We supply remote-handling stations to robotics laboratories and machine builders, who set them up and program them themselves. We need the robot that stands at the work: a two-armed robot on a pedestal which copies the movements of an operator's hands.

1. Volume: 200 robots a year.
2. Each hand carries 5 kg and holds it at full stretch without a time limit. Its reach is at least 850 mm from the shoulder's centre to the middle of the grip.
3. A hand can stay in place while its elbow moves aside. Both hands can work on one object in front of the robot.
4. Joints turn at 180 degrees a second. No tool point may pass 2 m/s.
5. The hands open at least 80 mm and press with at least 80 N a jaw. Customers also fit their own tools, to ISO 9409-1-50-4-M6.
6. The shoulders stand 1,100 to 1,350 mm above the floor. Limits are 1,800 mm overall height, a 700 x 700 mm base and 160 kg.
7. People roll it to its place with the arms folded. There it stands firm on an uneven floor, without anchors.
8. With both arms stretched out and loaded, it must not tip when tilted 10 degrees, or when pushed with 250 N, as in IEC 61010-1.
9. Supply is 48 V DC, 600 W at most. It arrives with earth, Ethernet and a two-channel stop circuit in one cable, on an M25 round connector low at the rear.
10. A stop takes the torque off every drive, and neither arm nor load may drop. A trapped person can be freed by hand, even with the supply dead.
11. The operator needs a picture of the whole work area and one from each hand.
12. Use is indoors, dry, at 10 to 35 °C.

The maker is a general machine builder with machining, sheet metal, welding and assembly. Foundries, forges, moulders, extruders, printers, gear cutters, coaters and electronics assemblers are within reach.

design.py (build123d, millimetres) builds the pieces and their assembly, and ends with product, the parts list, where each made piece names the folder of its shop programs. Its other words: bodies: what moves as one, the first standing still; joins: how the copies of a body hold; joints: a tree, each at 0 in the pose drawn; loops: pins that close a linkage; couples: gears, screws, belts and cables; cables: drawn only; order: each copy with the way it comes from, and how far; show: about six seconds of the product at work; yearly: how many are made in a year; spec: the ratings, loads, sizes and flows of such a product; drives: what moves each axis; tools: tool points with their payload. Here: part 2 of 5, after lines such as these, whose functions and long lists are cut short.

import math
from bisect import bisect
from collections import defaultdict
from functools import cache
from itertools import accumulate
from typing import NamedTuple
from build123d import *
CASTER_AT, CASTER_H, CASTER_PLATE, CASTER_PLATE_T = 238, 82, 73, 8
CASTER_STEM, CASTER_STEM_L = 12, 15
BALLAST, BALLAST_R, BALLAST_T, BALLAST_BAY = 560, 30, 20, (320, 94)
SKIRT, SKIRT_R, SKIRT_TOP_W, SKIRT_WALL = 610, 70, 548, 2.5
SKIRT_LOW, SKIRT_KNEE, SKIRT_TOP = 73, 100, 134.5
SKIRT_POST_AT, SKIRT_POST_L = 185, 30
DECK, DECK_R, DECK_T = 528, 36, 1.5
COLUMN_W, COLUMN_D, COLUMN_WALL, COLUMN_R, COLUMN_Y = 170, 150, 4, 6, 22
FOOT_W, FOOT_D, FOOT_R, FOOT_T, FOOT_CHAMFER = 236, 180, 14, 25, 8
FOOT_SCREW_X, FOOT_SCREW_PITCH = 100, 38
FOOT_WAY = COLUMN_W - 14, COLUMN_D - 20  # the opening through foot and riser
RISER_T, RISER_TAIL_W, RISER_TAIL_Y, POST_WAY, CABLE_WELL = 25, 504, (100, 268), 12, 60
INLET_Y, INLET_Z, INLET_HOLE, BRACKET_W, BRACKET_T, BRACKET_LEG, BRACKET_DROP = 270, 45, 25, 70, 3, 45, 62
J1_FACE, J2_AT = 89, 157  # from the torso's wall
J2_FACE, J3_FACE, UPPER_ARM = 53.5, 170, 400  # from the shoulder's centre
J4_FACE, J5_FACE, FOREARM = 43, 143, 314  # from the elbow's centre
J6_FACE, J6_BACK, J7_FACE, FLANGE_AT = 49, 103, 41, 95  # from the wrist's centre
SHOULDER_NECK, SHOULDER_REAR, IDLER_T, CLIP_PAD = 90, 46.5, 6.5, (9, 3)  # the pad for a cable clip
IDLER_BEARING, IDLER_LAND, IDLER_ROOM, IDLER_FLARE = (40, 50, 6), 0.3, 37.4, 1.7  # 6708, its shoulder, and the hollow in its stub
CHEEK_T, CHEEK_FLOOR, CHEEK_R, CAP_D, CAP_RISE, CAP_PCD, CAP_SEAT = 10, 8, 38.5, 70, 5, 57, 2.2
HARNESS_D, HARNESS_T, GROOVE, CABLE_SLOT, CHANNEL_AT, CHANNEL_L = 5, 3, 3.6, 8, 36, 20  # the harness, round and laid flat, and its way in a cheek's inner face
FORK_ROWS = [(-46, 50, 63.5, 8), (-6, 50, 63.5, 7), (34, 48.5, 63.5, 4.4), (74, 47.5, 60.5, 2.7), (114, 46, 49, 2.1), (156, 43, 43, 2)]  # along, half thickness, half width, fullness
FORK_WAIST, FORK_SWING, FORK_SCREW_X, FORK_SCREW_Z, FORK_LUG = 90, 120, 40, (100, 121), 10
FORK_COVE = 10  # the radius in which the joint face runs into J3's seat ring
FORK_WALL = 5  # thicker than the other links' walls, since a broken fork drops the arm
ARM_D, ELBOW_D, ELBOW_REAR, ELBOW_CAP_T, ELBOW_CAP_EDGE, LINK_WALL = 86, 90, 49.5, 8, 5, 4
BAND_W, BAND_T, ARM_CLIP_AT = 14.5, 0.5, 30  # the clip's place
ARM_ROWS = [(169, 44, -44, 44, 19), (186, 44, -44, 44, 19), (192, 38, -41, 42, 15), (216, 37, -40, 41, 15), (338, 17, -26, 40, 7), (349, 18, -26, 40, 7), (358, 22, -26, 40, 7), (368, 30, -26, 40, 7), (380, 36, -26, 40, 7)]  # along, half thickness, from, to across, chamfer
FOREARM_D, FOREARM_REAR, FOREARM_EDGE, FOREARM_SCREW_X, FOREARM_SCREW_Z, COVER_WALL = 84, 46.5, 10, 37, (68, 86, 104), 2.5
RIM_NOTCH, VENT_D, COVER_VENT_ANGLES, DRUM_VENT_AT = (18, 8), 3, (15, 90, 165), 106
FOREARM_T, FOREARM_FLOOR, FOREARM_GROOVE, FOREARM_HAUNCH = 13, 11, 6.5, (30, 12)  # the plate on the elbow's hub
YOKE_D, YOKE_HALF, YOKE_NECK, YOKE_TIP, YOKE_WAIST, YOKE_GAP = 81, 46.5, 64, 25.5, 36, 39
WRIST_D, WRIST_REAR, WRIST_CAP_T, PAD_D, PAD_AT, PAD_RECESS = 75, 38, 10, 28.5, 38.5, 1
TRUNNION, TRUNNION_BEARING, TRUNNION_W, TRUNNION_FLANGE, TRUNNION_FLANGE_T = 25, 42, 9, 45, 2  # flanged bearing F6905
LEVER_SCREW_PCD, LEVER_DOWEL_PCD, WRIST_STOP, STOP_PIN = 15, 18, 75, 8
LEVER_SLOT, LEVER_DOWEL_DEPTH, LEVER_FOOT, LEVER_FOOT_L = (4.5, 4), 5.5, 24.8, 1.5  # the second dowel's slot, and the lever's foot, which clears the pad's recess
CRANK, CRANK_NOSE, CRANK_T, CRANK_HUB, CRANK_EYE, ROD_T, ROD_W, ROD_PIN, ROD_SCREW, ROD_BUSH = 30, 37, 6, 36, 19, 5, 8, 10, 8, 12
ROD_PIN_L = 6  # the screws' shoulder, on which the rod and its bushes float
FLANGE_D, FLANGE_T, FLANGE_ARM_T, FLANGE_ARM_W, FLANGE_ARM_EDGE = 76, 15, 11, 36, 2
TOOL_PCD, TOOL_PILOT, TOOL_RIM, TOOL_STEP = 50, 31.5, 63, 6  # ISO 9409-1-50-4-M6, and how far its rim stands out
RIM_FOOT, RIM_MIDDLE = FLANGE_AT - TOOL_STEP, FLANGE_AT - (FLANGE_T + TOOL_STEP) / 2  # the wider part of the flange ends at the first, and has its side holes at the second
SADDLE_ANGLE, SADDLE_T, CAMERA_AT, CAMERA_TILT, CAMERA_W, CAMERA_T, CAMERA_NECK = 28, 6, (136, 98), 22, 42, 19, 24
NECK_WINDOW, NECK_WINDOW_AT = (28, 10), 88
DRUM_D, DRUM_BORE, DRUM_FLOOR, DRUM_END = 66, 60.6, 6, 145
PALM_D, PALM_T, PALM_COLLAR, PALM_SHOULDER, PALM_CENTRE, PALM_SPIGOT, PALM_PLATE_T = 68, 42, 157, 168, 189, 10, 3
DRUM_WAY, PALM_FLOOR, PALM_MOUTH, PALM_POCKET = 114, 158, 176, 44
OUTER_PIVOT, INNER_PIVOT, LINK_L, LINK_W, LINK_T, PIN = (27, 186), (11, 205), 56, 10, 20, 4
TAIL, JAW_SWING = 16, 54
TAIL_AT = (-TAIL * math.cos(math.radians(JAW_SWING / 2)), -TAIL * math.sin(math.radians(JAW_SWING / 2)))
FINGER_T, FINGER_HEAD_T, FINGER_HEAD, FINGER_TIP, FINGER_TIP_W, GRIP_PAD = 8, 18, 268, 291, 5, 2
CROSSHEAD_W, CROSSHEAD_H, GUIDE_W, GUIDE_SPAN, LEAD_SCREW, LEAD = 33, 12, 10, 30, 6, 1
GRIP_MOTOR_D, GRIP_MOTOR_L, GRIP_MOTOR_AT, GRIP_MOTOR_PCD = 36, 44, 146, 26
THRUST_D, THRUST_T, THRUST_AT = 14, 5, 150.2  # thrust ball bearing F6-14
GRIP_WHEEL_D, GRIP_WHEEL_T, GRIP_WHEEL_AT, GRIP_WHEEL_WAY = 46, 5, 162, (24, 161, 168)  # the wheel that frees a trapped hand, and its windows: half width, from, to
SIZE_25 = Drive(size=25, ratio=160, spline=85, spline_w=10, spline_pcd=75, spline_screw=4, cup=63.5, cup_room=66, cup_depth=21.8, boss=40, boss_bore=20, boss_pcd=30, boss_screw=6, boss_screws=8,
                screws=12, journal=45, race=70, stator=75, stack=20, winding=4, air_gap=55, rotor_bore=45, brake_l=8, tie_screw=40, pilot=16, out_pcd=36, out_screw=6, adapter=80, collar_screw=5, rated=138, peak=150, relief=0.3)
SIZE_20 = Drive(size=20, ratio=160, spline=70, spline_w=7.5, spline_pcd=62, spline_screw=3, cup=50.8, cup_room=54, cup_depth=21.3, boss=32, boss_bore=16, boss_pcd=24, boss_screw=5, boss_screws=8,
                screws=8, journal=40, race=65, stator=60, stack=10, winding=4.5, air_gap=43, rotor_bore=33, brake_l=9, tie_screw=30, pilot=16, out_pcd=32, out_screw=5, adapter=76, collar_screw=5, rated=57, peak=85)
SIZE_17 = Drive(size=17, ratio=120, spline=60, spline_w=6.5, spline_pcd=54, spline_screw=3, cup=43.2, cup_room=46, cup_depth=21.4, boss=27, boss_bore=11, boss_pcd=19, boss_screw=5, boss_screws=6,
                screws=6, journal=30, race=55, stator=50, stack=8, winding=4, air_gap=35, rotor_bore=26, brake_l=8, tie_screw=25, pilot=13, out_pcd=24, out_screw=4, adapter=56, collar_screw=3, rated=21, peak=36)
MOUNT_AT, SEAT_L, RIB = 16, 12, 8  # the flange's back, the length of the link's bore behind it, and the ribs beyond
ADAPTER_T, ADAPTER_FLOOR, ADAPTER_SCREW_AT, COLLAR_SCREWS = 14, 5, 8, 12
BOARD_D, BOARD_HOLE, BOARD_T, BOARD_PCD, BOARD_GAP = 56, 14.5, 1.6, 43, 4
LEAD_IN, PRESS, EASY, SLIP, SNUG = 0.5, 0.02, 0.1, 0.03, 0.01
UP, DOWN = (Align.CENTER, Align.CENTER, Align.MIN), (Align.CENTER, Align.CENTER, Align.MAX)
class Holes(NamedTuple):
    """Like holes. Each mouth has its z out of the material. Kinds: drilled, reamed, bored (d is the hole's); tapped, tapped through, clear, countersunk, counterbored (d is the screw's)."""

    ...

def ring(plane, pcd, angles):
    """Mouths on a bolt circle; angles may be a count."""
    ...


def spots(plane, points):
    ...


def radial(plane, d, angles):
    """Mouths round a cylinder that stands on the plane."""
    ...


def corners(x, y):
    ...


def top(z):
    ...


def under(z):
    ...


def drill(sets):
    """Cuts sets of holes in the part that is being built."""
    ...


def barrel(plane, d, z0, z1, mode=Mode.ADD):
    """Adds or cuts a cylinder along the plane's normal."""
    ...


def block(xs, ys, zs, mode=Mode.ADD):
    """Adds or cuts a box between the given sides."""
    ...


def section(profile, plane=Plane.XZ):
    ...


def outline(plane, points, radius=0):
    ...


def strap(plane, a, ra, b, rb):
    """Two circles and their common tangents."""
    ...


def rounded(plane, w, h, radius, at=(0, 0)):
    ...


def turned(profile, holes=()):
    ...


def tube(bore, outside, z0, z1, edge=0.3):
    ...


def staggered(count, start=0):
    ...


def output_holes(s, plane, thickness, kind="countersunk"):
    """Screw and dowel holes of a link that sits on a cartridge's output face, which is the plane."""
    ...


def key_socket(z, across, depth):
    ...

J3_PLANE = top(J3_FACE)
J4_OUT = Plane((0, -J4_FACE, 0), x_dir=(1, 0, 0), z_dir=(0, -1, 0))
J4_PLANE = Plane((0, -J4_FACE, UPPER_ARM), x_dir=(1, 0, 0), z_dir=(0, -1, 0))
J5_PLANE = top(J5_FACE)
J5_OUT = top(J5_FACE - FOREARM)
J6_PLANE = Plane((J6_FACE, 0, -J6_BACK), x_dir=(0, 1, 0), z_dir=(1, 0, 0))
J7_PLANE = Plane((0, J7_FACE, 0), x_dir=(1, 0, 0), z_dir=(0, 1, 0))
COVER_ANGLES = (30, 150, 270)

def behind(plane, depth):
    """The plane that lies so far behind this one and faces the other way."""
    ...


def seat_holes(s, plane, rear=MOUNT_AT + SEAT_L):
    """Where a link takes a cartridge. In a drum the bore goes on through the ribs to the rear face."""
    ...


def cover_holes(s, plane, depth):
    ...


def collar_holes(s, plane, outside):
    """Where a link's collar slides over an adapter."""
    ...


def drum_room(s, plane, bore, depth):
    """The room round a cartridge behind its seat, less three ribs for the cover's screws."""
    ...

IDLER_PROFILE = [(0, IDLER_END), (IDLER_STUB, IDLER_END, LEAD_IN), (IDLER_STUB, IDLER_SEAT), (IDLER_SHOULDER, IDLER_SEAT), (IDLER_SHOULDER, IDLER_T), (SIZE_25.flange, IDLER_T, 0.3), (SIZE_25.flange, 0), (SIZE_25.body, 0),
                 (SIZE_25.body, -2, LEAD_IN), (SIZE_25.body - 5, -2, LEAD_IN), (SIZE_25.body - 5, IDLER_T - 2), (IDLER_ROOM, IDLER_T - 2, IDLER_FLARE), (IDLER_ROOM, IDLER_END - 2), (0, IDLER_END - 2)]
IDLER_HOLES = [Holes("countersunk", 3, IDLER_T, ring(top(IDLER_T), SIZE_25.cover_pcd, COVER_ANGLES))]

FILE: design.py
def make_idler_cover():
    """Closes J2 and carries the fork's second cheek on its stub, in whose hollow the cable guide stands."""
    return turned(IDLER_PROFILE, IDLER_HOLES)


def half_oval(z, half_x, half_y, fullness, below):
    """Half of a full oval across z, on the side of +y, carried on straight to y = -below."""
    turns = [k * math.pi / 400 for k in range(401)]
    fine = [Vector(half_x * math.copysign(abs(math.cos(t)) ** (2 / fullness), math.cos(t)), half_y * abs(math.sin(t)) ** (2 / fullness) * (0 < k < 400), z) for k, t in enumerate(turns)]
    run = [0, *accumulate((b - a).length for a, b in zip(fine, fine[1:]))]
    marks = [(bisect(run, s := run[-1] * k / 14) - 1, s) for k in range(1, 14)]
    points = [fine[0], *(fine[i] + (fine[i + 1] - fine[i]) * ((s - run[i]) / (run[i + 1] - run[i])) for i, s in marks), fine[-1]]
    curve = Edge.make_spline(points, [Vector(0, way * run[-1] / 14, 0) for way in (1, -1)], parameters=list(range(15)), scale=False)
    box = [fine[-1], Vector(-half_x, -below, z), Vector(half_x, -below, z), fine[0]]
    return Wire([curve, *(Edge.make_line(a, b) for a, b in zip(box, box[1:]))])


def fork_skin(inset=0.0):
    """Half of the upper arm's top: square at the shoulder, round at the twist joint."""
    return Solid.make_loft([half_oval(z, x - inset, y - inset, n, 3 + inset) for z, x, y, n in FORK_ROWS])


@cache
def fork_mouth():
    """What the shoulder's drum and neck sweep between the cheeks."""
    edge = [(side * 150 * math.sin(math.radians(FORK_SWING)), -150 * math.cos(math.radians(FORK_SWING))) for side in (1, -1)]
    with BuildPart() as mouth:
        with BuildSketch(Plane.XZ):
            Polygon((0, 0), edge[1], (edge[1][0], -80), (edge[0][0], -80), edge[0], align=None)
            Circle(SIZE_25.flange / 2 + 2)
        extrude(amount=J2_FACE, both=True)
        for x, z in edge:
            barrel(Plane((0, 0, 0), z_dir=(x, 0, z)), SHOULDER_NECK + 2, 0, 140)
            barrel(Plane((0, 0, 0), z_dir=(x, 0, z)), SIZE_25.flange + 1.6, J2_AT - J1_FACE - 10, 140)
    return mouth.part


FORK_RING, FORK_BORE = J3_FACE - MOUNT_AT - SEAT_L, SIZE_20.body + 1.4


@cache
def fork_room():
    with BuildPart() as room:
        add(fork_skin(FORK_WALL))
        block((-60, 60), (-10, 60), (0, J3_FACE - MOUNT_AT - SEAT_L), Mode.INTERSECT)
        root = (SIZE_25.flange / 2 + LINK_WALL) / math.sin(math.radians(FORK_SWING))
        rise = root - 60 / math.tan(math.radians(FORK_SWING))
        extrude(outline(Plane.XZ, [(0, root), (-60, rise), (-60, -1), (60, -1), (60, rise)]), 60, both=True, mode=Mode.SUBTRACT)
        rib = (FORK_SCREW_Z[0] - 5.5, FORK_RING + SEAT_L)  # each side's screw boss runs on into J3's seat ring
        for side in (1, -1):
            extrude(rounded(Plane.XZ, 20, rib[1] - rib[0], 4.4, (side * (FORK_SCREW_X + 5.2), sum(rib) / 2)), 60, both=True, mode=Mode.SUBTRACT)
        barrel(J3_PLANE, FORK_BORE, -MOUNT_AT - SEAT_L, -SIZE_20.tail)
    return room.part


CHEEK = Plane((0, J2_FACE, 0), x_dir=(-1, 0, 0), z_dir=(0, 1, 0))  # a fork half's inner face; the drive half is turned half round


@cache
def fork_casting():
    with BuildPart() as half:
        add(fork_skin())
        extrude(strap(Plane.XZ, (0, 0), CHEEK_R, (0, 2 * FORK_WAIST), 2 * FORK_ROWS[2][1] - CHEEK_R + 4), 70, both=True, mode=Mode.INTERSECT)
        block((-60, 60), (0, 70), (-60, J3_FACE - MOUNT_AT), Mode.INTERSECT)
        add(fork_mouth(), mode=Mode.SUBTRACT)
        add(fork_room(), mode=Mode.SUBTRACT)
        barrel(CHEEK, CAP_D, CHEEK_FLOOR, 2 * CHEEK_T, Mode.SUBTRACT)
    return half.part


def cable_groove(plane, start, end, depth):
    """The harness's way up a cheek, whose inner face is the plane."""
    extrude(rounded(Plane(plane.origin, x_dir=(0, 0, 1), z_dir=plane.z_dir).offset(depth), end - start, CABLE_SLOT - 0.4, 2, ((start + end) / 2, 0)), -60, mode=Mode.SUBTRACT)


def make_cable_channel():
    """Its back lies on z = 0."""
    with BuildPart() as channel:
        block((0.3 - CABLE_SLOT / 2, CABLE_SLOT / 2 - 0.3), (0, CHANNEL_L), (-GROOVE, 0))
        extrude(rounded(Plane.XZ, CABLE_SLOT - 1.4, 3, 1.4, (0, -GROOVE / 2)), -CHANNEL_L, mode=Mode.SUBTRACT)
        block((-1.1, 1.1), (0, CHANNEL_L), (-GROOVE, -GROOVE / 2), Mode.SUBTRACT)
    return channel.part


@cache
def fork_drive_casting():
    """It has the whole ring of J3's seat. The harness leaves the hub through a slot under the cap."""
    with BuildPart(mode=Mode.PRIVATE) as seat:
        add(fork_skin())
        block((-60, 60), (0, 60), (FORK_RING - FORK_COVE, FORK_RING + SEAT_L), Mode.INTERSECT)
        extrude(rounded(Plane.YZ, 60, 4 * FORK_COVE, FORK_COVE, (30, FORK_RING - 2 * FORK_COVE)), 60, both=True, mode=Mode.SUBTRACT)
        block((-FORK_BORE / 2, FORK_BORE / 2), (0, 60), (0, FORK_RING), Mode.SUBTRACT)
    with BuildPart() as half:
        add(fork_casting())
        add(seat.part.rotate(Axis.Z, 180))
        extrude(rounded(CHEEK.offset(-1), CABLE_SLOT, CAP_D / 2 - 2, 2, (0, CAP_D / 4 - 1)), CHEEK_FLOOR + 2, mode=Mode.SUBTRACT)
        cable_groove(CHEEK, 24, 68, GROOVE)
    return half.part


def cap_screw_holes(plane, floor=CHEEK_FLOOR):
    """For a pivot cap, in the floor of a cheek whose inner face is the plane."""
    mouths = ring(plane.offset(floor), CAP_PCD, COVER_ANGLES)
    return Holes("tapped", 2.5, 7, mouths) if floor > CHEEK_T else Holes("tapped through", 2.5, floor, mouths)


FORK_SCREWS = [(side * FORK_SCREW_X, z) for side in (1, -1) for z in FORK_SCREW_Z]
FORK_DOWELS = spots(Plane.XZ, [(side * FORK_SCREW_X, sum(FORK_SCREW_Z) / 2) for side in (1, -1)])
FORK_HUB_HOLES = output_holes(SIZE_25, CHEEK, CHEEK_FLOOR)
FORK_DRIVE_HOLES = seat_holes(SIZE_20, J3_PLANE) + FORK_HUB_HOLES + [Holes("bored", SIZE_25.pilot, CHEEK_FLOOR, [behind(CHEEK, 0).location]), Holes("tapped", 3, 7, spots(Plane.XZ, FORK_SCREWS)),
                                                                     Holes("reamed", 3 - PRESS, 6, FORK_DOWELS), cap_screw_holes(CHEEK)]
FORK_IDLER_HOLES = [Holes("bored", IDLER_BEARING[1] + SNUG, CHEEK_FLOOR, [behind(CHEEK, 0).location]), Holes("clear", 3, FORK_LUG, spots(Plane.XZ, FORK_SCREWS)), Holes("reamed", 3 + SLIP, 5, FORK_DOWELS), cap_screw_holes(CHEEK)]


def make_fork_drive_half():
    with BuildPart() as half:
        add(fork_drive_casting())
        drill(FORK_DRIVE_HOLES)
    return half.part


@cache
def fork_idler_casting():
    """A lid over J3's board and J2's cover, which slides off its bearing. Notched for the heads of its screws."""
    with BuildPart() as half:
        add(fork_casting())
        split(bisect_by=top(FORK_RING - 0.5), keep=Keep.BOTTOM)
        for x, z in FORK_SCREWS:
            extrude(rounded(Plane.XZ.offset(-FORK_LUG), 20, 6.4, 3, (x + math.copysign(6.9, x), z)), -60, mode=Mode.SUBTRACT)
    return half.part


def make_fork_idler_half():
    with BuildPart() as half:
        add(fork_idler_casting())
        fillet(half.edges().filter_by(Axis.X).group_by(Axis.Z)[-1], FORK_COVE)
        drill(FORK_IDLER_HOLES)
    return half.part


CAP_HOLES = Holes("countersunk", 2.5, CAP_SEAT, ring(top(CAP_SEAT), CAP_PCD, COVER_ANGLES))


def make_pivot_cap():
    """A shallow dome in the recess of a cheek, with three bosses for its screws."""
    r, rim, skin = CAP_D / 2 - 0.3, CHEEK_T - CHEEK_FLOOR - 0.3, 1.2
    with BuildPart() as cap:
        with BuildSketch(Plane.XZ):
            with BuildLine():
                Polyline((r - 2, rim - skin + 0.3), (r - 2, 0), (r, 0), (r, rim))
                TangentArc((0, CAP_RISE), (r, rim), tangent=(1, 0))
                Line((0, CAP_RISE), (0, CAP_RISE - skin))
                TangentArc((0, CAP_RISE - skin), (r - 2, rim - skin + 0.3), tangent=(1, 0))
            make_face()
        revolve(axis=Axis.Z)
        with Locations(*CAP_HOLES.mouths):
            Cylinder(3.8, CAP_SEAT, align=DOWN)
            Cylinder(2.8, CAP_RISE, align=UP, mode=Mode.SUBTRACT)
        drill([CAP_HOLES])
    return cap.part


def facets(z, half, y0, y1, corner, inset=0.0):
    half, y0, y1, corner = half - inset, y0 + inset, y1 - inset, corner - 0.58 * inset
    return outline(top(z), [(half, y0 + corner), (half, y1 - corner), (half - corner, y1), (corner - half, y1), (-half, y1 - corner), (-half, y0 + corner), (corner - half, y0), (half - corner, y0)], 8 - inset)


@cache
def upper_arm_room(wall=LINK_WALL):
    _, half, _, y1, corner = ARM_ROWS[4]
    with BuildPart() as room:
        loft([facets(*row, wall) for row in [(J3_FACE, *ARM_ROWS[2][1:]), *ARM_ROWS[2:5]]] + [facets(UPPER_ARM - end, half, -16, y1, corner, wall) for end in (46, 20)], ruled=True)
        barrel(J3_PLANE, SIZE_20.adapter + 5 - 2 * wall, ADAPTER_T - 1, UPPER_ARM, Mode.INTERSECT)
    return room.part


@cache
def upper_arm_casting():
    """Round at the twist joint, then eight facets that thin toward the elbow's drum."""
    s, depth = SIZE_20, J4_FACE + ELBOW_REAR
    with BuildPart() as arm:
        loft([facets(*row) for row in ARM_ROWS], ruled=True)
        with BuildPart(mode=Mode.SUBTRACT):
            barrel(J3_PLANE, 2 * ARM_D, -2, 100)
            barrel(J3_PLANE, ARM_D, 0, 100, Mode.SUBTRACT)
        barrel(J4_PLANE, ELBOW_D, -depth, -1)
        barrel(J4_PLANE, s.flange + 0.6, -MOUNT_AT, 0, Mode.SUBTRACT)
        drum_room(s, J4_PLANE, ELBOW_D - 7, depth)
        add(upper_arm_room(), mode=Mode.SUBTRACT)
    return arm.part


UPPER_ARM_COLLAR = collar_holes(SIZE_20, J3_PLANE, ARM_D)
UPPER_ARM_CLIP_HOLES = Holes("tapped through", 4, 7, radial(J3_PLANE.offset(ARM_CLIP_AT), ARM_D, (315, 225)))  # for the right and the left arm
UPPER_ARM_HOLES = seat_holes(SIZE_20, J4_PLANE, J4_FACE + ELBOW_REAR) + [cover_holes(SIZE_20, J4_PLANE, J4_FACE + ELBOW_REAR), UPPER_ARM_CLIP_HOLES] + UPPER_ARM_COLLAR


def make_upper_arm():
    with BuildPart() as arm:
        add(upper_arm_casting())
        drill(UPPER_ARM_HOLES)
    return arm.part


def make_collar_band():
    """Covers the heads of the upper arm's screws; z = 0 is their middle."""
    return turned(tube(ARM_D, ARM_D + 2 * BAND_T, -BAND_W / 2, BAND_W / 2, 0.1))


def cap_holes(s, height):
    return [Holes("countersunk", 3, height, ring(top(height), s.cover_pcd, COVER_ANGLES), 0.2)]


WRIST_CAP_HOLES = [Holes("counterbored", 3, WRIST_CAP_T, ring(top(WRIST_CAP_T), SIZE_17.cover_pcd, COVER_ANGLES), WRIST_CAP_T - 2.5)]


def end_cap(s, d, height, edge, holes, wall=2):
    with BuildPart() as cap:
        barrel(Plane.XY, d, 0, height)
        fillet(cap.edges().filter_by(GeomType.CIRCLE).sort_by(Axis.Z)[-1], edge)
        barrel(Plane.XY, s.spline - 1, 0, height - wall, Mode.SUBTRACT)
        drill(holes)
    return cap.part


def make_elbow_cap():
    return end_cap(SIZE_20, ELBOW_D, ELBOW_CAP_T, ELBOW_CAP_EDGE, cap_holes(SIZE_20, ELBOW_CAP_T))

@cache
def forearm_casting():
    """A thick plate on the elbow's hub, and on it a trough with the seat of J5. The harness lies in a groove, so that the plate stays whole."""
    s, half, back, front, seat = SIZE_17, FOREARM_D / 2, -J4_FACE - FOREARM_T, J5_FACE - 1, J5_FACE - MOUNT_AT - SEAT_L
    with BuildPart(mode=Mode.PRIVATE) as room:
        extrude(rounded(Plane.XZ, FOREARM_D - 7, seat - FOREARM_REAR - 3, 7, (0, (seat + FOREARM_REAR + 3) / 2)), -back - LINK_WALL)
        for side in (1, -1):
            for z in FOREARM_SCREW_Z:
                extrude(rounded(Plane.XZ, 16, 7.6, 3.7, (side * (FOREARM_SCREW_X + 4.2), z)), -back, mode=Mode.SUBTRACT)
    with BuildPart(mode=Mode.PRIVATE) as haunches:
        root, (long, high) = FOREARM_REAR + FOREARM_EDGE, FOREARM_HAUNCH
        extrude(outline(Plane.YZ, [(-J4_FACE, root - long), (high - J4_FACE, root), (-J4_FACE, root)]), half, both=True)
        barrel(J4_OUT, 2 * FOREARM_REAR - 1, -high, 0, Mode.SUBTRACT)
    with BuildPart() as arm:
        block((-half, half), (back, 0), (FOREARM_REAR, front))
        fillet(arm.edges().filter_by(Axis.Y).group_by(Axis.Z)[0], FOREARM_EDGE)
        barrel(J4_OUT, ELBOW_D, 0, FOREARM_T)
        block((-half, half), (back, -J4_FACE), (0, front))
        fillet(arm.edges().group_by(Axis.Y)[0], 2.5)
        add(haunches.part)
        barrel(Plane.XY, FOREARM_D, seat, front)
        add(room.part, mode=Mode.SUBTRACT)
        barrel(J5_PLANE, s.flange + 0.6, -MOUNT_AT, 0, Mode.SUBTRACT)
        extrude(rounded(Plane.XZ, RIM_NOTCH[0], 2 * RIM_NOTCH[1], 2, (0, front)), -FOREARM_D, mode=Mode.SUBTRACT)
        barrel(J4_OUT, CAP_D, FOREARM_FLOOR, FOREARM_T, Mode.SUBTRACT)
        cable_groove(J4_OUT, 0, CHANNEL_AT + CHANNEL_L, FOREARM_GROOVE)
    return arm.part


FOREARM_SCREWS = [(side * FOREARM_SCREW_X, -z) for side in (1, -1) for z in FOREARM_SCREW_Z]
FOREARM_HUB_HOLES = output_holes(SIZE_20, J4_OUT, FOREARM_FLOOR) + [Holes("bored", SIZE_20.pilot, FOREARM_FLOOR, [behind(J4_OUT, 0).location]), cap_screw_holes(J4_OUT, FOREARM_FLOOR)]
FOREARM_CLIP_HOLES = Holes("tapped", 4, 8, spots(J4_OUT.offset(FOREARM_T), [(side * FOREARM_SCREW_X, FOREARM_SCREW_Z[0]) for side in (1, -1)]))
FOREARM_JOINT_HOLES = Holes("tapped", 3, 7, spots(behind(Plane.XZ, 0), FOREARM_SCREWS))
FOREARM_HOLES = seat_holes(SIZE_17, J5_PLANE) + FOREARM_HUB_HOLES + [FOREARM_CLIP_HOLES, FOREARM_JOINT_HOLES]
FOREARM_COVER_HOLES = [Holes("counterbored", 3, 30, spots(behind(Plane.XZ, 30), FOREARM_SCREWS), 24), Holes("drilled", VENT_D, COVER_WALL + 1, radial(top(FOREARM_REAR + FOREARM_EDGE + 2), FOREARM_D, COVER_VENT_ANGLES))]


def make_forearm():
    with BuildPart() as arm:
        add(forearm_casting())
        drill(FOREARM_HOLES)
    return arm.part


def make_forearm_cover():
    end = J5_FACE - MOUNT_AT - SEAT_L - 0.4
    with BuildPart(mode=Mode.PRIVATE) as room:
        barrel(Plane.XY, FOREARM_D - 2 * COVER_WALL, FOREARM_REAR + COVER_WALL, end + 1)
        fillet(room.edges().filter_by(GeomType.CIRCLE).sort_by(Axis.Z)[0], FOREARM_EDGE - COVER_WALL)
        for x, z in FOREARM_SCREWS:
            extrude(rounded(Plane.XZ, 18, 9, 4.4, (math.copysign(FOREARM_SCREW_X + 4.5, x), -z)), 40, both=True, mode=Mode.SUBTRACT)
    with BuildPart() as cover:
        barrel(Plane.XY, FOREARM_D, FOREARM_REAR, end)
        fillet(cover.edges().filter_by(GeomType.CIRCLE).sort_by(Axis.Z)[0], FOREARM_EDGE)
        add(room.part, mode=Mode.SUBTRACT)
        split(bisect_by=Plane.XZ, keep=Keep.BOTTOM)
        drill(FOREARM_COVER_HOLES)
    return cover.part


YOKE_COVER_T = 3
YOKE_REAR = J6_FACE + YOKE_HALF - YOKE_COVER_T
YOKE_NECK_WAY = rounded(J5_OUT.offset(ADAPTER_T - 1), 40, 40, 14, (-4, 0))


def yoke_cheek(x):
    """Waisted, so that the flange's arm swings further."""
    with BuildSketch(Plane.YZ.offset(x)) as sketch:
        Circle(YOKE_TIP)
        Rectangle(YOKE_WAIST, J6_BACK, align=(Align.CENTER, Align.MAX))
        with Locations((0, -J6_BACK)):
            Circle(YOKE_D / 2)
        fillet(sketch.vertices().filter_by(lambda v: abs(abs(v.X) - YOKE_WAIST / 2) < 0.01), 30)
    return sketch.sketch


@cache
def yoke_casting():
    """A collar on J5's adapter, the drum of J6 across it, and two cheeks that reach to the wrist's centre."""
    s = SIZE_17
    with BuildPart() as yoke:
        barrel(J6_PLANE, YOKE_D, -J6_FACE - YOKE_HALF, YOKE_HALF - J6_FACE)
        barrel(J5_OUT, YOKE_NECK, 0, FOREARM - J5_FACE - J6_BACK)
        fillet(yoke.edges().filter_by(GeomType.BSPLINE), 5)
        for x in (YOKE_GAP, -YOKE_HALF):
            extrude(yoke_cheek(x), YOKE_HALF - YOKE_GAP)
        fillet([edge for end in (0, -1) for edge in yoke.faces().sort_by(Axis.X)[end].edges()], 2)
        barrel(J6_PLANE, s.flange + 0.6, -MOUNT_AT, 0, Mode.SUBTRACT)
        drum_room(s, J6_PLANE, YOKE_D - 7, YOKE_REAR)
        barrel(J6_PLANE, YOKE_D - 5, -YOKE_REAR - YOKE_COVER_T, -YOKE_REAR, Mode.SUBTRACT)
        extrude(YOKE_NECK_WAY, 40, mode=Mode.SUBTRACT)
    return yoke.part


def stop_distance(arm):
    """From a pivot to the pin on the cheek's middle line that an eye on so long an arm meets at WRIST_STOP."""
    angle = math.radians(WRIST_STOP)
    return round(arm * math.sin(angle) + math.sqrt(((CRANK_EYE + STOP_PIN) / 2) ** 2 - (arm * math.cos(angle)) ** 2), 1)


PLUG_WAY, BUSH_L, YOKE_WAY_AT, YOKE_WAY_ANGLES = 10, 4, -80, (70, 110)  # the harness leaves here for J7, in the right or the left arm, on the side of the wrist cap and with its plug edgeways
YOKE_CHEEKS = [Plane((side * YOKE_HALF, 0, 0), x_dir=(0, 1, 0), z_dir=(side, 0, 0)) for side in (1, -1)]
YOKE_SPOT = YOKE_HALF - PAD_AT - TRUNNION_W + TRUNNION_FLANGE_T  # the bearings' flanges stop on spot faces so deep, and locate the hand both ways
YOKE_COLLAR = collar_holes(SIZE_17, J5_OUT, YOKE_NECK)
YOKE_BEARING_BORE = Holes("bored", TRUNNION_BEARING - SNUG, 2 * YOKE_HALF - YOKE_SPOT, [YOKE_CHEEKS[0].offset(-YOKE_SPOT).location])
YOKE_STOPS = Holes("reamed", STOP_PIN - PRESS, YOKE_HALF - YOKE_GAP, spots(YOKE_CHEEKS[0], [(0, -stop_distance(CRANK)), (0, stop_distance(CRANK_NOSE) - J6_BACK)]))
YOKE_CABLE_HOLES = Holes("drilled", PLUG_WAY, 5, radial(J6_PLANE.offset(YOKE_WAY_AT), YOKE_D, YOKE_WAY_ANGLES))
YOKE_HOLES = seat_holes(SIZE_17, J6_PLANE, YOKE_REAR) + [cover_holes(SIZE_17, J6_PLANE, YOKE_REAR), YOKE_BEARING_BORE, YOKE_STOPS, YOKE_CABLE_HOLES] + YOKE_COLLAR


def make_wrist_yoke():
    with BuildPart() as yoke:
        add(yoke_casting())
        for cheek in YOKE_CHEEKS:
            barrel(cheek, TRUNNION_FLANGE + 0.6, -YOKE_SPOT, 0, Mode.SUBTRACT)
        drill(YOKE_HOLES)
    return yoke.part


def make_yoke_cover():
    """Hollowed over the harness."""
    with BuildPart() as cover:
        barrel(Plane.XY, YOKE_D - 5.6, 0, YOKE_COVER_T)
        barrel(Plane.XY, BOARD_D, 0, 1, Mode.SUBTRACT)
        drill(cap_holes(SIZE_17, YOKE_COVER_T))
    return cover.part


PADS = [Plane((side * PAD_AT, 0, 0), x_dir=(0, 1, 0), z_dir=(side, 0, 0)) for side in (1, -1)]


@cache
def wrist_drum_casting():
    """The drum of J7, with a pad for a trunnion above and below."""
    s, depth = SIZE_17, J7_FACE + WRIST_REAR
    with BuildPart() as drum:
        barrel(J7_PLANE, WRIST_D, -depth, -MOUNT_AT)
        drum_room(s, J7_PLANE, WRIST_D - 6, depth)
        with BuildSketch(J7_PLANE.offset(-MOUNT_AT - SEAT_L)):
            Circle(WRIST_D / 2 - 1)
            Rectangle(s.body - 0.4, WRIST_D, mode=Mode.SUBTRACT)
        extrude(amount=MOUNT_AT + SEAT_L - J7_FACE - PAD_D / 2)
        for pad in PADS:
            barrel(pad, PAD_D, -5, 0)
    return drum.part


LEVER_SCREW_ANGLES = staggered(4)
WRIST_DRUM_HOLES = seat_holes(SIZE_17, J7_PLANE, J7_FACE + WRIST_REAR) + [cover_holes(SIZE_17, J7_PLANE, J7_FACE + WRIST_REAR)] + [holes for pad in PADS for floor in [pad.offset(-PAD_RECESS)] for holes in (
    Holes("drilled", TRUNNION, PAD_RECESS, [pad.location]), Holes("tapped through", 5, 8.4, [floor.location, *ring(floor, LEVER_SCREW_PCD, LEVER_SCREW_ANGLES)]), Holes("reamed", 4 - PRESS, 5, ring(floor, LEVER_DOWEL_PCD, 2)))]


def make_wrist_drum():
    with BuildPart() as drum:
        add(wrist_drum_casting())
        drill(WRIST_DRUM_HOLES)
    return drum.part


WRIST_CAP_WAY = Holes("drilled", PLUG_WAY, BUSH_L, [Pos(-16, 0, WRIST_CAP_T + BUSH_L / 2)])  # the harness enters here


def make_wrist_cap():
    with BuildPart() as cap:
        add(end_cap(SIZE_17, WRIST_D, WRIST_CAP_T, 6, WRIST_CAP_HOLES))
        barrel(Plane(WRIST_CAP_WAY.mouths[0]), PLUG_WAY + 5, -BUSH_L / 2, 0)
        drill([WRIST_CAP_WAY])
    return cap.part


# Trunnions stand on the floor of a pad's recess.
TRUNNION_L = PAD_RECESS + TRUNNION_W
LEVER_AT = J6_FACE - PAD_AT + PAD_RECESS
TRUNNION_PROFILE = [(5.5, 0), (TRUNNION - 0.01, 0, LEAD_IN), (TRUNNION - 0.01, TRUNNION_L), (PAD_D, TRUNNION_L), (PAD_D, TRUNNION_L + 2, LEAD_IN), (11.2, TRUNNION_L + 2), (5.5, TRUNNION_L - 0.85)]
LEVER_TOP = top(LEVER_AT + CRANK_T)
LEVER_HOLES = [Holes("counterbored", 5, LEVER_AT + CRANK_T, ring(LEVER_TOP, LEVER_SCREW_PCD, LEVER_SCREW_ANGLES), 5.5), Holes("tapped through", ROD_SCREW, CRANK_T, spots(LEVER_TOP, [(CRANK, 0)])),
               Holes("reamed", 4 - SNUG, LEVER_DOWEL_DEPTH, ring(under(0), LEVER_DOWEL_PCD, [180]))]
CRANK_HOLES = output_holes(SIZE_17, Plane.XY, CRANK_T) + [Holes("reamed", SIZE_17.pilot, CRANK_T, [Pos(0, 0, CRANK_T)]), Holes("tapped through", ROD_SCREW, CRANK_T, [Pos(CRANK, 0, CRANK_T)])]
ROD_HOLES = [Holes("reamed", ROD_BUSH, ROD_T, spots(top(ROD_T), [(0, 0), (J6_BACK, 0)]))]


def make_trunnion():
    return turned(TRUNNION_PROFILE)


def lever_slot():
    """It lies along the line of the two dowels, and so takes up the error in their distance."""
    with BuildSketch() as sketch:
        with Locations((LEVER_DOWEL_PCD / 2, 0)):
            SlotOverall(*LEVER_SLOT)
    return sketch.sketch


def make_wrist_lever():
    """The upper trunnion, with the arm that the rod pushes. Four screws hold it on the drum; a tight dowel locates it, and a second in a close slot keeps it from turning."""
    with BuildPart() as lever:
        revolve(section([(0, 0), (LEVER_FOOT, 0), (LEVER_FOOT, LEVER_FOOT_L), (TRUNNION - 0.01, LEVER_FOOT_L), (TRUNNION - 0.01, TRUNNION_L), (PAD_D, TRUNNION_L), (PAD_D, LEVER_AT), (0, LEVER_AT)]), Axis.Z)
        extrude(strap(top(LEVER_AT), (0, 0), PAD_D / 2 + 2, (CRANK, 0), CRANK_EYE / 2), CRANK_T)
        drill(LEVER_HOLES)
        extrude(lever_slot(), LEVER_DOWEL_DEPTH, mode=Mode.SUBTRACT)
    return lever.part


def make_wrist_crank():
    """Its nose reaches past the cartridge's flange to a stop pin."""
    with BuildPart() as crank:
        extrude(strap(Plane.XY, (0, 0), CRANK_HUB / 2, (CRANK_NOSE, 0), CRANK_EYE / 2), CRANK_T)
        drill(CRANK_HOLES)
    return crank.part


def make_wrist_rod():
    with BuildPart() as rod:
        with BuildSketch() as sketch:
            with Locations((0, 0), (J6_BACK, 0)):
                Circle(CRANK_EYE / 2)
            Rectangle(J6_BACK, ROD_W, align=(Align.MIN, Align.CENTER))
            fillet(sketch.vertices().filter_by(lambda v: abs(abs(v.Y) - ROD_W / 2) < 0.01), 6)
        extrude(amount=ROD_T)
        drill(ROD_HOLES)
    return rod.part


def make_rod_bush():
    """Its liner is preloaded on the pin, so the rod has no play."""
    return turned([(ROD_PIN, 0), (16, 0), (16, 0.5), (ROD_BUSH, 0.5), (ROD_BUSH, ROD_T + 0.5, 0.3), (ROD_PIN, ROD_T + 0.5)])


def make_shoulder_screw():
    with BuildPart() as screw:
        revolve(section([(0, ROD_PIN_L + 2.5), (16, ROD_PIN_L + 2.5, 0.5), (16, ROD_PIN_L), (ROD_PIN, ROD_PIN_L), (ROD_PIN, 0), (ROD_SCREW, 0), (ROD_SCREW, 0.2 - CRANK_T, 0.5), (0, 0.2 - CRANK_T)]), Axis.Z)
        key_socket(ROD_PIN_L + 2.5, 5, 3)
    return screw.part


@cache
def flange_casting():
    """An arm on J7's hub, and square to it the tool flange."""
    low, back = FLANGE_AT - FLANGE_T, J7_FACE + FLANGE_ARM_T
    with BuildPart() as bracket:
        extrude(strap(Plane.XZ.offset(-back), (0, 0), FLANGE_ARM_W / 2, (0, FLANGE_AT), FLANGE_ARM_W / 2), FLANGE_ARM_T)
        block((-60, 60), (0, 60), (low, 2 * FLANGE_AT), Mode.SUBTRACT)
        block((-FLANGE_ARM_W / 2, FLANGE_ARM_W / 2), (0, back), (low, RIM_FOOT))
        fillet(bracket.edges().group_by(Axis.Y)[-1].filter_by(lambda edge: edge.center().Z < RIM_FOOT - 1), FLANGE_ARM_EDGE)
        barrel(Plane.XY, FLANGE_D, low, RIM_FOOT)
        barrel(Plane.XY, TOOL_RIM, RIM_FOOT, FLANGE_AT)
        extrude(outline(Plane.YZ, [(J7_FACE, low - 14), (J7_FACE, low), (J7_FACE - 9, low)]), FLANGE_ARM_W / 2 - 2, both=True)
    return bracket.part


SADDLE_ANGLES = (-SADDLE_ANGLE, SADDLE_ANGLE)
TOOL_ANGLES = (45, 135, 225, 315)
FLANGE_HOLES = output_holes(SIZE_17, J7_PLANE, FLANGE_ARM_T) + [
    Holes("bored", SIZE_17.pilot, FLANGE_ARM_T, [behind(J7_PLANE, 0).location]), Holes("bored", TOOL_PILOT, FLANGE_T, [Pos(0, 0, FLANGE_AT)]),
    Holes("tapped through", 6, FLANGE_T, ring(top(FLANGE_AT), TOOL_PCD, TOOL_ANGLES)), Holes("reamed", 6 - PRESS, 9, ring(top(FLANGE_AT), TOOL_PCD, [270])),
    Holes("tapped", 4, 7, radial(top(RIM_MIDDLE), FLANGE_D, [a + turn for turn in (0, 180) for a in SADDLE_ANGLES]))]


def make_flange_bracket():
    with BuildPart() as bracket:
        add(flange_casting())
        drill(FLANGE_HOLES)
    return bracket.part


CAMERA_PLANE = Plane((CAMERA_AT[0], 0, CAMERA_AT[1]), x_dir=Vector(1, 0, 0).rotate(Axis.Y, -CAMERA_TILT), z_dir=Vector(0, 0, 1).rotate(Axis.Y, -CAMERA_TILT))
CAMERA_SCREWS = [(0, -10), (0, 10)]
CAMERA_BRACKET_HOLES = [Holes("counterbored", 4, SADDLE_T + 6, radial(top(RIM_MIDDLE), FLANGE_D + 2 * SADDLE_T + 10, SADDLE_ANGLES), 6), Holes("countersunk", 3, 3, spots(behind(CAMERA_PLANE, 3), CAMERA_SCREWS), 0.1)]


def make_camera_bracket():
    """A saddle on the flange's rim, a neck with a window, and a plate that tips the camera toward the fingers."""
    low, heel = FLANGE_AT - FLANGE_T, CAMERA_PLANE.from_local_coords((-CAMERA_W / 2 - 0.5, 0, 0))
    with BuildPart() as bracket:
        barrel(Plane.XY, FLANGE_D + 2 * SADDLE_T, low, RIM_FOOT)
        extrude(outline(top(low), [(0, 0), (60, -58), (60, 58)]), FLANGE_T + 3, mode=Mode.INTERSECT)
        extrude(outline(Plane.XZ, [(FLANGE_D / 2, low), (70, low + 6), (heel.X + 10, heel.Z - 5), (heel.X + 16, heel.Z + 4), (heel.X, heel.Z - 1), (heel.X - 4, heel.Z + 10), (70, FLANGE_AT + 5), (FLANGE_D / 2 + 10, RIM_FOOT), (FLANGE_D / 2, RIM_FOOT)]), CAMERA_NECK / 2, both=True)
        extrude(rounded(CAMERA_PLANE, CAMERA_W + 2, CAMERA_W, 5, (-1, 0)), -3)
        extrude(rounded(top(low), *NECK_WINDOW, 4, (NECK_WINDOW_AT, 0)), 2 * FLANGE_T, mode=Mode.SUBTRACT)
        barrel(Plane.XY, FLANGE_D + 0.1, low, FLANGE_AT + 6, Mode.SUBTRACT)
        drill(CAMERA_BRACKET_HOLES)
    return bracket.part


def make_wrist_camera():
    with BuildPart() as camera:
        extrude(rounded(Plane.XY, CAMERA_W, CAMERA_W, 5), CAMERA_T)
        fillet(camera.edges().group_by(Axis.Z)[-1], 1.5)
        drill([Holes("drilled", 9, 0.6, spots(top(CAMERA_T), [(0, -9), (0, 9)])), Holes("tapped through", 3, 6, spots(under(0), CAMERA_SCREWS))])
    return camera.part


# ================================================================ gripper
DRUM_PROFILE = [(20, FLANGE_AT - 3, LEAD_IN), (TOOL_PILOT - SLIP, FLANGE_AT - 3, LEAD_IN), (TOOL_PILOT - SLIP, FLANGE_AT), (DRUM_D, FLANGE_AT, LEAD_IN), (DRUM_D, DRUM_END, 0.3), (DRUM_BORE, DRUM_END, LEAD_IN),
                (DRUM_BORE, FLANGE_AT + DRUM_FLOOR), (20, FLANGE_AT + DRUM_FLOOR, LEAD_IN)]
DRUM_HOLES = [Holes("clear", 6, DRUM_FLOOR, ring(under(FLANGE_AT), TOOL_PCD, TOOL_ANGLES)), Holes("reamed", 6 + SLIP, DRUM_FLOOR, ring(under(FLANGE_AT), TOOL_PCD, [90])),
              Holes("countersunk", 3, 3.2, radial(top(DRUM_END - PALM_SPIGOT / 2), DRUM_D, TOOL_ANGLES), 0.2), Holes("tapped through", 10, 3.4, radial(top(DRUM_WAY), DRUM_D, [270])),
              Holes("drilled", VENT_D, 3.2, radial(top(DRUM_VENT_AT), DRUM_D, [90]))]


def make_gripper_drum():
    """Sits on the tool flange and hides the gripper's motor."""
    return turned(DRUM_PROFILE, DRUM_HOLES)


def palm_outline(plane, inset=0.0, low=PALM_COLLAR - 1):
    with BuildSketch(plane) as sketch:
        with Locations((0, PALM_CENTRE)):
            Circle(PALM_D / 2 - inset)
            Rectangle(PALM_D - 2 * inset, PALM_CENTRE - low, align=(Align.CENTER, Align.MAX))
    return sketch.sketch


@cache
def palm_casting():
    slot = LINK_T / 2 + 0.25
    with BuildPart() as palm:
        extrude(palm_outline(Plane.YZ, 0.5), PALM_T / 2, both=True)
        extrude(rounded(top(DRUM_END), PALM_T, PALM_D - 0.6, 3.5), 100, mode=Mode.INTERSECT)
        revolve(section([(0, DRUM_END), (PALM_D - 6, DRUM_END), (PALM_D - 6, PALM_COLLAR - 1), (PALM_D + 14, PALM_SHOULDER), (PALM_D + 14, 2 * PALM_CENTRE), (0, 2 * PALM_CENTRE)]), Axis.Z, mode=Mode.INTERSECT)
        revolve(section([(DRUM_BORE - 14, DRUM_END - PALM_SPIGOT), (DRUM_BORE - SLIP, DRUM_END - PALM_SPIGOT), (DRUM_BORE - SLIP, DRUM_END), (PALM_D, DRUM_END), (PALM_D, PALM_COLLAR, 3), (0, PALM_COLLAR), (0, GRIP_MOTOR_AT), (DRUM_BORE - 14, GRIP_MOTOR_AT)]), Axis.Z)
        extrude(rounded(top(PALM_FLOOR), 2 * slot, PALM_POCKET, 3), 40, mode=Mode.SUBTRACT)
        block((-slot, slot), (-PALM_D, PALM_D), (PALM_MOUTH, 2 * PALM_CENTRE), Mode.SUBTRACT)
        half, low, high = GRIP_WHEEL_WAY
        block((-PALM_T, PALM_T), (-half, half), (low, high), Mode.SUBTRACT)
    return palm.part


PIVOTS = [(side * y, z) for side in (1, -1) for y, z in (OUTER_PIVOT, INNER_PIVOT)]
GRIP_MOTOR_ANGLES = (90, 270)
PALM_HOLES = [Holes("reamed", PIN - PRESS, PALM_T, spots(Plane.YZ.offset(PALM_T / 2), PIVOTS)), Holes("tapped through", 3, 7.5, radial(top(DRUM_END - PALM_SPIGOT / 2), DRUM_BORE, TOOL_ANGLES)),
              Holes("drilled", THRUST_D + 0.3, THRUST_AT + THRUST_T - GRIP_MOTOR_AT, [under(GRIP_MOTOR_AT).location]), Holes("clear", LEAD_SCREW, PALM_FLOOR - THRUST_AT - THRUST_T, [under(THRUST_AT + THRUST_T).location]),
              Holes("clear", 3, PALM_FLOOR - GRIP_MOTOR_AT, ring(under(GRIP_MOTOR_AT), GRIP_MOTOR_PCD, GRIP_MOTOR_ANGLES))]


CROSSHEAD_AT = OUTER_PIVOT[1] + TAIL_AT[1]
GUIDE_FLOOR = round(CROSSHEAD_AT - CROSSHEAD_H / 2 - 0.3, 1)


def make_gripper_body():
    """A groove in each side wall guides the crosshead, and the floor takes the screw's thrust."""
    with BuildPart() as palm:
        add(palm_casting())
        with BuildSketch(top(GUIDE_FLOOR)):
            SlotOverall(GUIDE_SPAN, GUIDE_W)
        extrude(amount=PALM_D, mode=Mode.SUBTRACT)
        drill(PALM_HOLES)
    return palm.part


def make_gripper_plate():
    """Covers the pins' ends, and leaves the release wheel's window open."""
    with BuildPart() as plate:
        extrude(palm_outline(Plane.XY, 4, PALM_FLOOR), PALM_PLATE_T)
        block((-PALM_D, PALM_D), (0, GRIP_WHEEL_WAY[2]), (-1, 2 * PALM_PLATE_T), Mode.SUBTRACT)
        chamfer(plate.edges().group_by(Axis.Z)[-1], 2)
    return plate.part


# The links and fingers lie flat: x is across the gripper, y along it.
OUTER_LINK_HOLES = [Holes("reamed", PIN + 0.05, LINK_T, [Pos(0, 0, LINK_T / 2)]), Holes("reamed", PIN - PRESS, LINK_T, spots(top(LINK_T / 2), [(0, LINK_L), TAIL_AT]))]
INNER_LINK_HOLES = [OUTER_LINK_HOLES[0], Holes("reamed", PIN - PRESS, LINK_T, [Pos(0, LINK_L, LINK_T / 2)])]
FORK_GAP, OUTER_FORK, INNER_FORK = FINGER_T + 0.2, 9, 16
KNUCKLES = [(y, z + LINK_L) for y, z in (OUTER_PIVOT, INNER_PIVOT)]
FINGER_HOLES = [Holes("reamed", PIN + 0.05, FINGER_T, spots(top(FINGER_T / 2), KNUCKLES))]


def outer_link_outline():
    with BuildSketch() as sketch:
        add(strap(Plane.XY, (0, 0), LINK_W / 2, (0, LINK_L), LINK_W / 2))
        add(strap(Plane.XY, (0, 0), LINK_W / 2, TAIL_AT, LINK_W / 2 - 1))
        fillet(sketch.vertices().filter_by(lambda v: abs(v.X + LINK_W / 2) < 0.01 and 0 < v.Y < LINK_W), 3.5)
    return sketch.sketch


def make_outer_link():
    """Forked at the finger, and at the tail where the crosshead drives it."""
    with BuildPart() as link:
        extrude(outer_link_outline(), LINK_T / 2, both=True)
        block((-LINK_W, LINK_W), (LINK_L - OUTER_FORK, LINK_L + LINK_W), (-FORK_GAP / 2, FORK_GAP / 2), Mode.SUBTRACT)
        block((-2 * TAIL, -LINK_W / 2 - 0.5), (-TAIL, TAIL), (-FORK_GAP / 2, FORK_GAP / 2), Mode.SUBTRACT)
        drill(OUTER_LINK_HOLES)
    return link.part


def make_inner_link():
    with BuildPart() as link:
        extrude(strap(Plane.XY, (0, 0), LINK_W / 2, (0, LINK_L), LINK_W / 2), LINK_T / 2, both=True)
        block((-LINK_W, LINK_W), (LINK_L - INNER_FORK, LINK_L + LINK_W), (-FORK_GAP / 2, FORK_GAP / 2), Mode.SUBTRACT)
        drill(INNER_LINK_HOLES)
    return link.part


def finger_outline():
    heel = [Vector(KNUCKLES[0]) + Vector(LINK_W / 2, 0).rotate(Axis.Z, angle) for angle in (221, 305, 28)]
    with BuildSketch() as sketch:
        with BuildLine():
            ThreePointArc(*heel)
            Polyline(heel[2], (GRIP_PAD + FINGER_TIP_W, FINGER_TIP), (GRIP_PAD, FINGER_TIP), (GRIP_PAD, KNUCKLES[1][1] + 2), heel[0])
        make_face()
    return sketch.sketch


def make_finger():
    with BuildPart() as finger:
        extrude(finger_outline(), FINGER_HEAD_T / 2, both=True)
        for side in (1, -1):
            block((-10, 50), (200, FINGER_HEAD), (side * FINGER_T / 2, side * FINGER_HEAD_T), Mode.SUBTRACT)
        drill(FINGER_HOLES)
    return finger.part


GRIP_PAD_SIZE = (FINGER_HEAD_T - 1, FINGER_TIP - FINGER_HEAD - 1)


def make_grip_pad():
    with BuildPart() as pad:
        extrude(rounded(Plane.XY, *GRIP_PAD_SIZE, 2), GRIP_PAD)
    return pad.part


CROSSHEAD_HOLES = [Holes("tapped through", LEAD_SCREW, CROSSHEAD_H, [Pos(0, 0, CROSSHEAD_H / 2)])]
CROSSHEAD_SLOT, CROSSHEAD_ROOT = PIN + 0.05, OUTER_PIVOT[0] - TAIL - PIN / 2 - 0.5


def crosshead_outline():
    with BuildSketch() as sketch:
        Rectangle(FINGER_T, CROSSHEAD_W)
        SlotOverall(GUIDE_SPAN - 0.3, GUIDE_W - 0.06)
        fillet(sketch.vertices().filter_by(lambda v: abs(v.X) < FINGER_T / 2 + 0.01 and abs(v.Y) < GUIDE_W / 2), 2.3)
    return sketch.sketch


def make_crosshead():
    """The lead screw's nut, with a slot for each tail pin and two ears that run in the body's grooves."""
    with BuildPart() as nut:
        extrude(crosshead_outline(), CROSSHEAD_H / 2, both=True)
        for side in (1, -1):
            block((-FINGER_T, FINGER_T), (side * CROSSHEAD_ROOT, side * CROSSHEAD_W), (-CROSSHEAD_SLOT / 2, CROSSHEAD_SLOT / 2), Mode.SUBTRACT)
        drill(CROSSHEAD_HOLES)
    return nut.part


LEAD_SCREW_END = INNER_PIVOT[1] - LINK_W / 2 - 2 - GRIP_MOTOR_AT
GRIP_WHEEL_HOLES = [Holes("tapped through", LEAD_SCREW, GRIP_WHEEL_T, [Pos(0, 0, GRIP_WHEEL_T)]), Holes("clear", 6, GRIP_WHEEL_T, ring(top(GRIP_WHEEL_T), GRIP_MOTOR_PCD, GRIP_MOTOR_ANGLES))]


def make_grip_wheel():
    """Turns the lead screw by hand. The motor's screws pass through its two holes. Drawn without its knurl."""
    return turned([(0, 0), (GRIP_WHEEL_D, 0, 0.5), (GRIP_WHEEL_D, GRIP_WHEEL_T, 0.5), (0, GRIP_WHEEL_T)], GRIP_WHEEL_HOLES)


def make_gripper_motor():
    return turned([(LEAD_SCREW + 0.05, 2), (THRUST_D - SLIP, 2, 0.3), (THRUST_D - SLIP, 0), (GRIP_MOTOR_D, 0, 0.3), (GRIP_MOTOR_D, -GRIP_MOTOR_L, 1), (0, -GRIP_MOTOR_L), (0, -10), (LEAD_SCREW + 0.05, -10)],
                  [Holes("tapped through", 3, 5, ring(Plane.XY, GRIP_MOTOR_PCD, GRIP_MOTOR_ANGLES))])


def make_gripper_lead_screw():
    """The grip pulls its collar against the thrust bearing."""
    collar = THRUST_AT - GRIP_MOTOR_AT
    return turned([(0, -9.9), (LEAD_SCREW, -9.9), (LEAD_SCREW, collar - 2), (12, collar - 2), (12, collar), (LEAD_SCREW, collar), (LEAD_SCREW, LEAD_SCREW_END, 0.5), (0, LEAD_SCREW_END)])


def make_thrust_shaft_ring():
    return turned(tube(LEAD_SCREW, THRUST_D - 0.4, 0, 1.5, 0.2))


def make_thrust_housing_ring():
    """With the balls and their cage."""
    return turned([(8, 1.5), (12, 1.5), (12, THRUST_T - 1.5), (THRUST_D, THRUST_T - 1.5), (THRUST_D, THRUST_T, 0.2), (LEAD_SCREW + 0.4, THRUST_T), (LEAD_SCREW + 0.4, THRUST_T - 1.5), (8, THRUST_T - 1.5)])


SOCKET_NOSE, SOCKET_PLUG = 8, 18


def make_gripper_socket():
    return turned([(0, -6), (10, -6, 0.5), (10, 0), (13, 0), (13, 2, 0.4), (8, 2), (8, SOCKET_NOSE, 0.5), (0, SOCKET_NOSE)])


def make_gripper_plug():
    return turned([(8, 3), (10, 3, 0.3), (10, 11), (8, 12), (6, SOCKET_PLUG), (0, SOCKET_PLUG), (0, SOCKET_NOSE), (8, SOCKET_NOSE)])

# ================================================================ base and column
CASTER_SPOTS = corners(CASTER_AT, CASTER_AT)
FOOT_SCREWS = [(side * FOOT_SCREW_X, COLUMN_Y + k * FOOT_SCREW_PITCH) for side in (1, -1) for k in (-1.5, -0.5, 0.5, 1.5)]
SKIRT_POSTS = corners(SKIRT_POST_AT, SKIRT_POST_AT)
INLET_SCREWS = [(side * 22, INLET_Y - 28) for side in (1, -1)]
BALLAST_HOLES = [Holes("tapped through", CASTER_STEM, BALLAST_T, spots(under(0), CASTER_SPOTS)), Holes("tapped through", 8, BALLAST_T, spots(top(BALLAST_T), FOOT_SCREWS)),
                 Holes("clear", 4, BALLAST_T, spots(under(0), SKIRT_POSTS)), Holes("tapped", 5, 10, spots(under(0), [(x, -y) for x, y in INLET_SCREWS]))]
RISER_HOLES = [Holes("clear", 8, RISER_T, spots(top(RISER_T), FOOT_SCREWS)), Holes("drilled", POST_WAY, RISER_T, spots(top(RISER_T), SKIRT_POSTS[2:]))]
FOOT_HOLES = [Holes("counterbored", 8, FOOT_T, spots(top(FOOT_T), FOOT_SCREWS), 9)]
WELL = Plane((0, COLUMN_Y, 0))
CASTER_FOOT, CASTER_WHEEL, CASTER_WHEEL_D, CASTER_WHEEL_W, CASTER_BODY = -14, 36, 50, 25, 70  # from the swivel's axis


CASTER_AXLE = Plane.XZ.shift_origin((CASTER_WHEEL, 0, CASTER_WHEEL_D / 2))


def king_pin():
    return turned([(0, 71), (14, 71), (14, 65), (18, 65), (18, 62), (0, 62)])


def make_caster_plate():
    with BuildPart() as plate:
        extrude(rounded(top(CASTER_H - CASTER_PLATE_T), CASTER_PLATE, CASTER_PLATE, 7), CASTER_PLATE_T)
        barrel(Plane.XY, 52, CASTER_H - CASTER_PLATE_T - 4, CASTER_H - 1)
        add(king_pin())
        barrel(Plane.XY, CASTER_STEM, CASTER_H, CASTER_H + CASTER_STEM_L)
    return plate.part


def make_caster_frame():
    """A round housing with a window each side for the thumb wheel, and two cheeks for the wheel."""
    foot, high = Plane((CASTER_FOOT, 0, 0)), CASTER_H - CASTER_PLATE_T - 4
    with BuildPart() as frame:
        barrel(foot, CASTER_BODY, 14, high)
        fillet(frame.edges().filter_by(GeomType.CIRCLE), 5)
        extrude(outline(Plane.XZ, [(0, 16), (CASTER_WHEEL + 13, 12), (CASTER_WHEEL + 8, 42), (20, high), (0, high)], 6), CASTER_WHEEL_W / 2 + 7, both=True)
        barrel(CASTER_AXLE, CASTER_WHEEL_D + 4, -CASTER_WHEEL_W / 2, CASTER_WHEEL_W / 2, Mode.SUBTRACT)
        barrel(CASTER_AXLE, 8, -CASTER_BODY, CASTER_BODY, Mode.SUBTRACT)
        barrel(foot, 44, 0, 58, Mode.SUBTRACT)
        barrel(foot, 10, 58, 61, Mode.SUBTRACT)
        add(king_pin(), mode=Mode.SUBTRACT)
        extrude(rounded(Plane.XZ, 36, 27, 4, (CASTER_FOOT - 4, 44.5)), CASTER_BODY, both=True, mode=Mode.SUBTRACT)
    return frame.part


def make_caster_wheel():
    with BuildPart() as wheel:
        barrel(CASTER_AXLE, CASTER_WHEEL_D, -CASTER_WHEEL_W / 2, CASTER_WHEEL_W / 2)
        fillet(wheel.edges().filter_by(GeomType.CIRCLE), 3)
        barrel(CASTER_AXLE, 8, -CASTER_WHEEL_W / 2 - 7, CASTER_WHEEL_W / 2 + 7)
    return wheel.part


def make_caster_adjuster():
    with BuildPart() as wheel:
        barrel(Plane.XY, 43, 43, 58)
        barrel(Plane.XY, 10, 43, 58, Mode.SUBTRACT)
        with Locations(*ring(top(43), 45, 10)):
            Cylinder(3, 15, align=UP, mode=Mode.SUBTRACT)
    return wheel.part


def make_caster_foot():
    return turned([(0, 0), (42, 0, 2), (42, 38, 2), (14, 38), (14, 43), (10, 43), (10, 61), (0, 61)])


def make_ballast_plate():
    """Cut back between the front casters, where weight does least against the arms."""
    half, (bay_w, bay_d) = BALLAST / 2, BALLAST_BAY
    right = [(bay_w / 2, bay_d - half), (bay_w / 2, -half), (half, -half), (half, half)]
    with BuildPart() as plate:
        extrude(outline(Plane.XY, [*right, *[(-x, y) for x, y in reversed(right)]], BALLAST_R), BALLAST_T)
        barrel(WELL, CABLE_WELL, 0, BALLAST_T, Mode.SUBTRACT)
        drill(BALLAST_HOLES)
    return plate.part


def make_riser():
    """A frame between ballast and foot, as high as the skirt needs. Its tail weighs against the arms."""
    half, tail, front, (neck, rear) = FOOT_W / 2 - 2, RISER_TAIL_W / 2, COLUMN_Y - FOOT_D / 2 + 2, RISER_TAIL_Y
    right = [(half, front), (half, neck), (tail, neck), (tail, rear)]
    with BuildPart() as riser:
        extrude(outline(Plane.XY, [*right, *[(-x, y) for x, y in reversed(right)]], FOOT_R), RISER_T)
        extrude(rounded(WELL, *FOOT_WAY, FOOT_R), RISER_T, mode=Mode.SUBTRACT)
        drill(RISER_HOLES)
    return riser.part


def make_column_foot():
    with BuildPart() as foot:
        extrude(rounded(WELL, FOOT_W, FOOT_D, FOOT_R), FOOT_T)
        chamfer(foot.edges().group_by(Axis.Z)[-1], FOOT_CHAMFER)
        extrude(rounded(WELL, *FOOT_WAY, FOOT_R), FOOT_T, mode=Mode.SUBTRACT)
        drill(FOOT_HOLES)
    return foot.part


def skirt_body(inset=0.0, below=0.0):
    draft, slope = math.tan(math.radians(3)), math.atan2(SKIRT_TOP - SKIRT_KNEE, (SKIRT - SKIRT_TOP_W) / 2)
    shift = inset * math.tan(math.pi / 4 - slope / 2)
    rows = [(SKIRT_LOW - below, inset - below * draft), (SKIRT_KNEE - shift, inset + (SKIRT_KNEE - SKIRT_LOW) * draft), (SKIRT_TOP - inset, (SKIRT - SKIRT_TOP_W) / 2 + inset * math.tan(slope / 2))]
    with BuildPart() as body:
        loft([rounded(top(z), SKIRT - 2 * less, SKIRT - 2 * less, SKIRT_R - less) for z, less in rows], ruled=True)
        fillet([edge for edge in body.edges() if edge.bounding_box().size.Z < 0.01 and edge.center().Z > SKIRT_LOW + 1], 6 - inset)
    return body.part


SKIRT_HOLES = [Holes("clear", 4, SKIRT_WALL, spots(top(SKIRT_TOP), SKIRT_POSTS))]
DECK_HOLES = [Holes("drilled", 4, DECK_T, spots(top(DECK_T), SKIRT_POSTS))]  # for flush studs
FOOT_GAP = 2  # round the column's foot


def skirt_opening():
    return rounded(WELL, FOOT_W + 4 * FOOT_GAP, FOOT_D + 4 * FOOT_GAP, FOOT_R + 2 * FOOT_GAP)


def make_skirt():
    with BuildPart() as skirt:
        add(skirt_body())
        add(skirt_body(SKIRT_WALL, 1), mode=Mode.SUBTRACT)
        extrude(skirt_opening(), 2 * SKIRT_TOP, mode=Mode.SUBTRACT)
        drill(SKIRT_HOLES)
    return skirt.part


def make_deck():
    with BuildPart() as deck:
        extrude(rounded(Plane.XY, DECK, DECK, DECK_R), DECK_T)
        extrude(rounded(WELL, FOOT_W + 2 * FOOT_GAP, FOOT_D + 2 * FOOT_GAP, FOOT_R + FOOT_GAP), DECK_T, mode=Mode.SUBTRACT)
        drill(DECK_HOLES)
    return deck.part
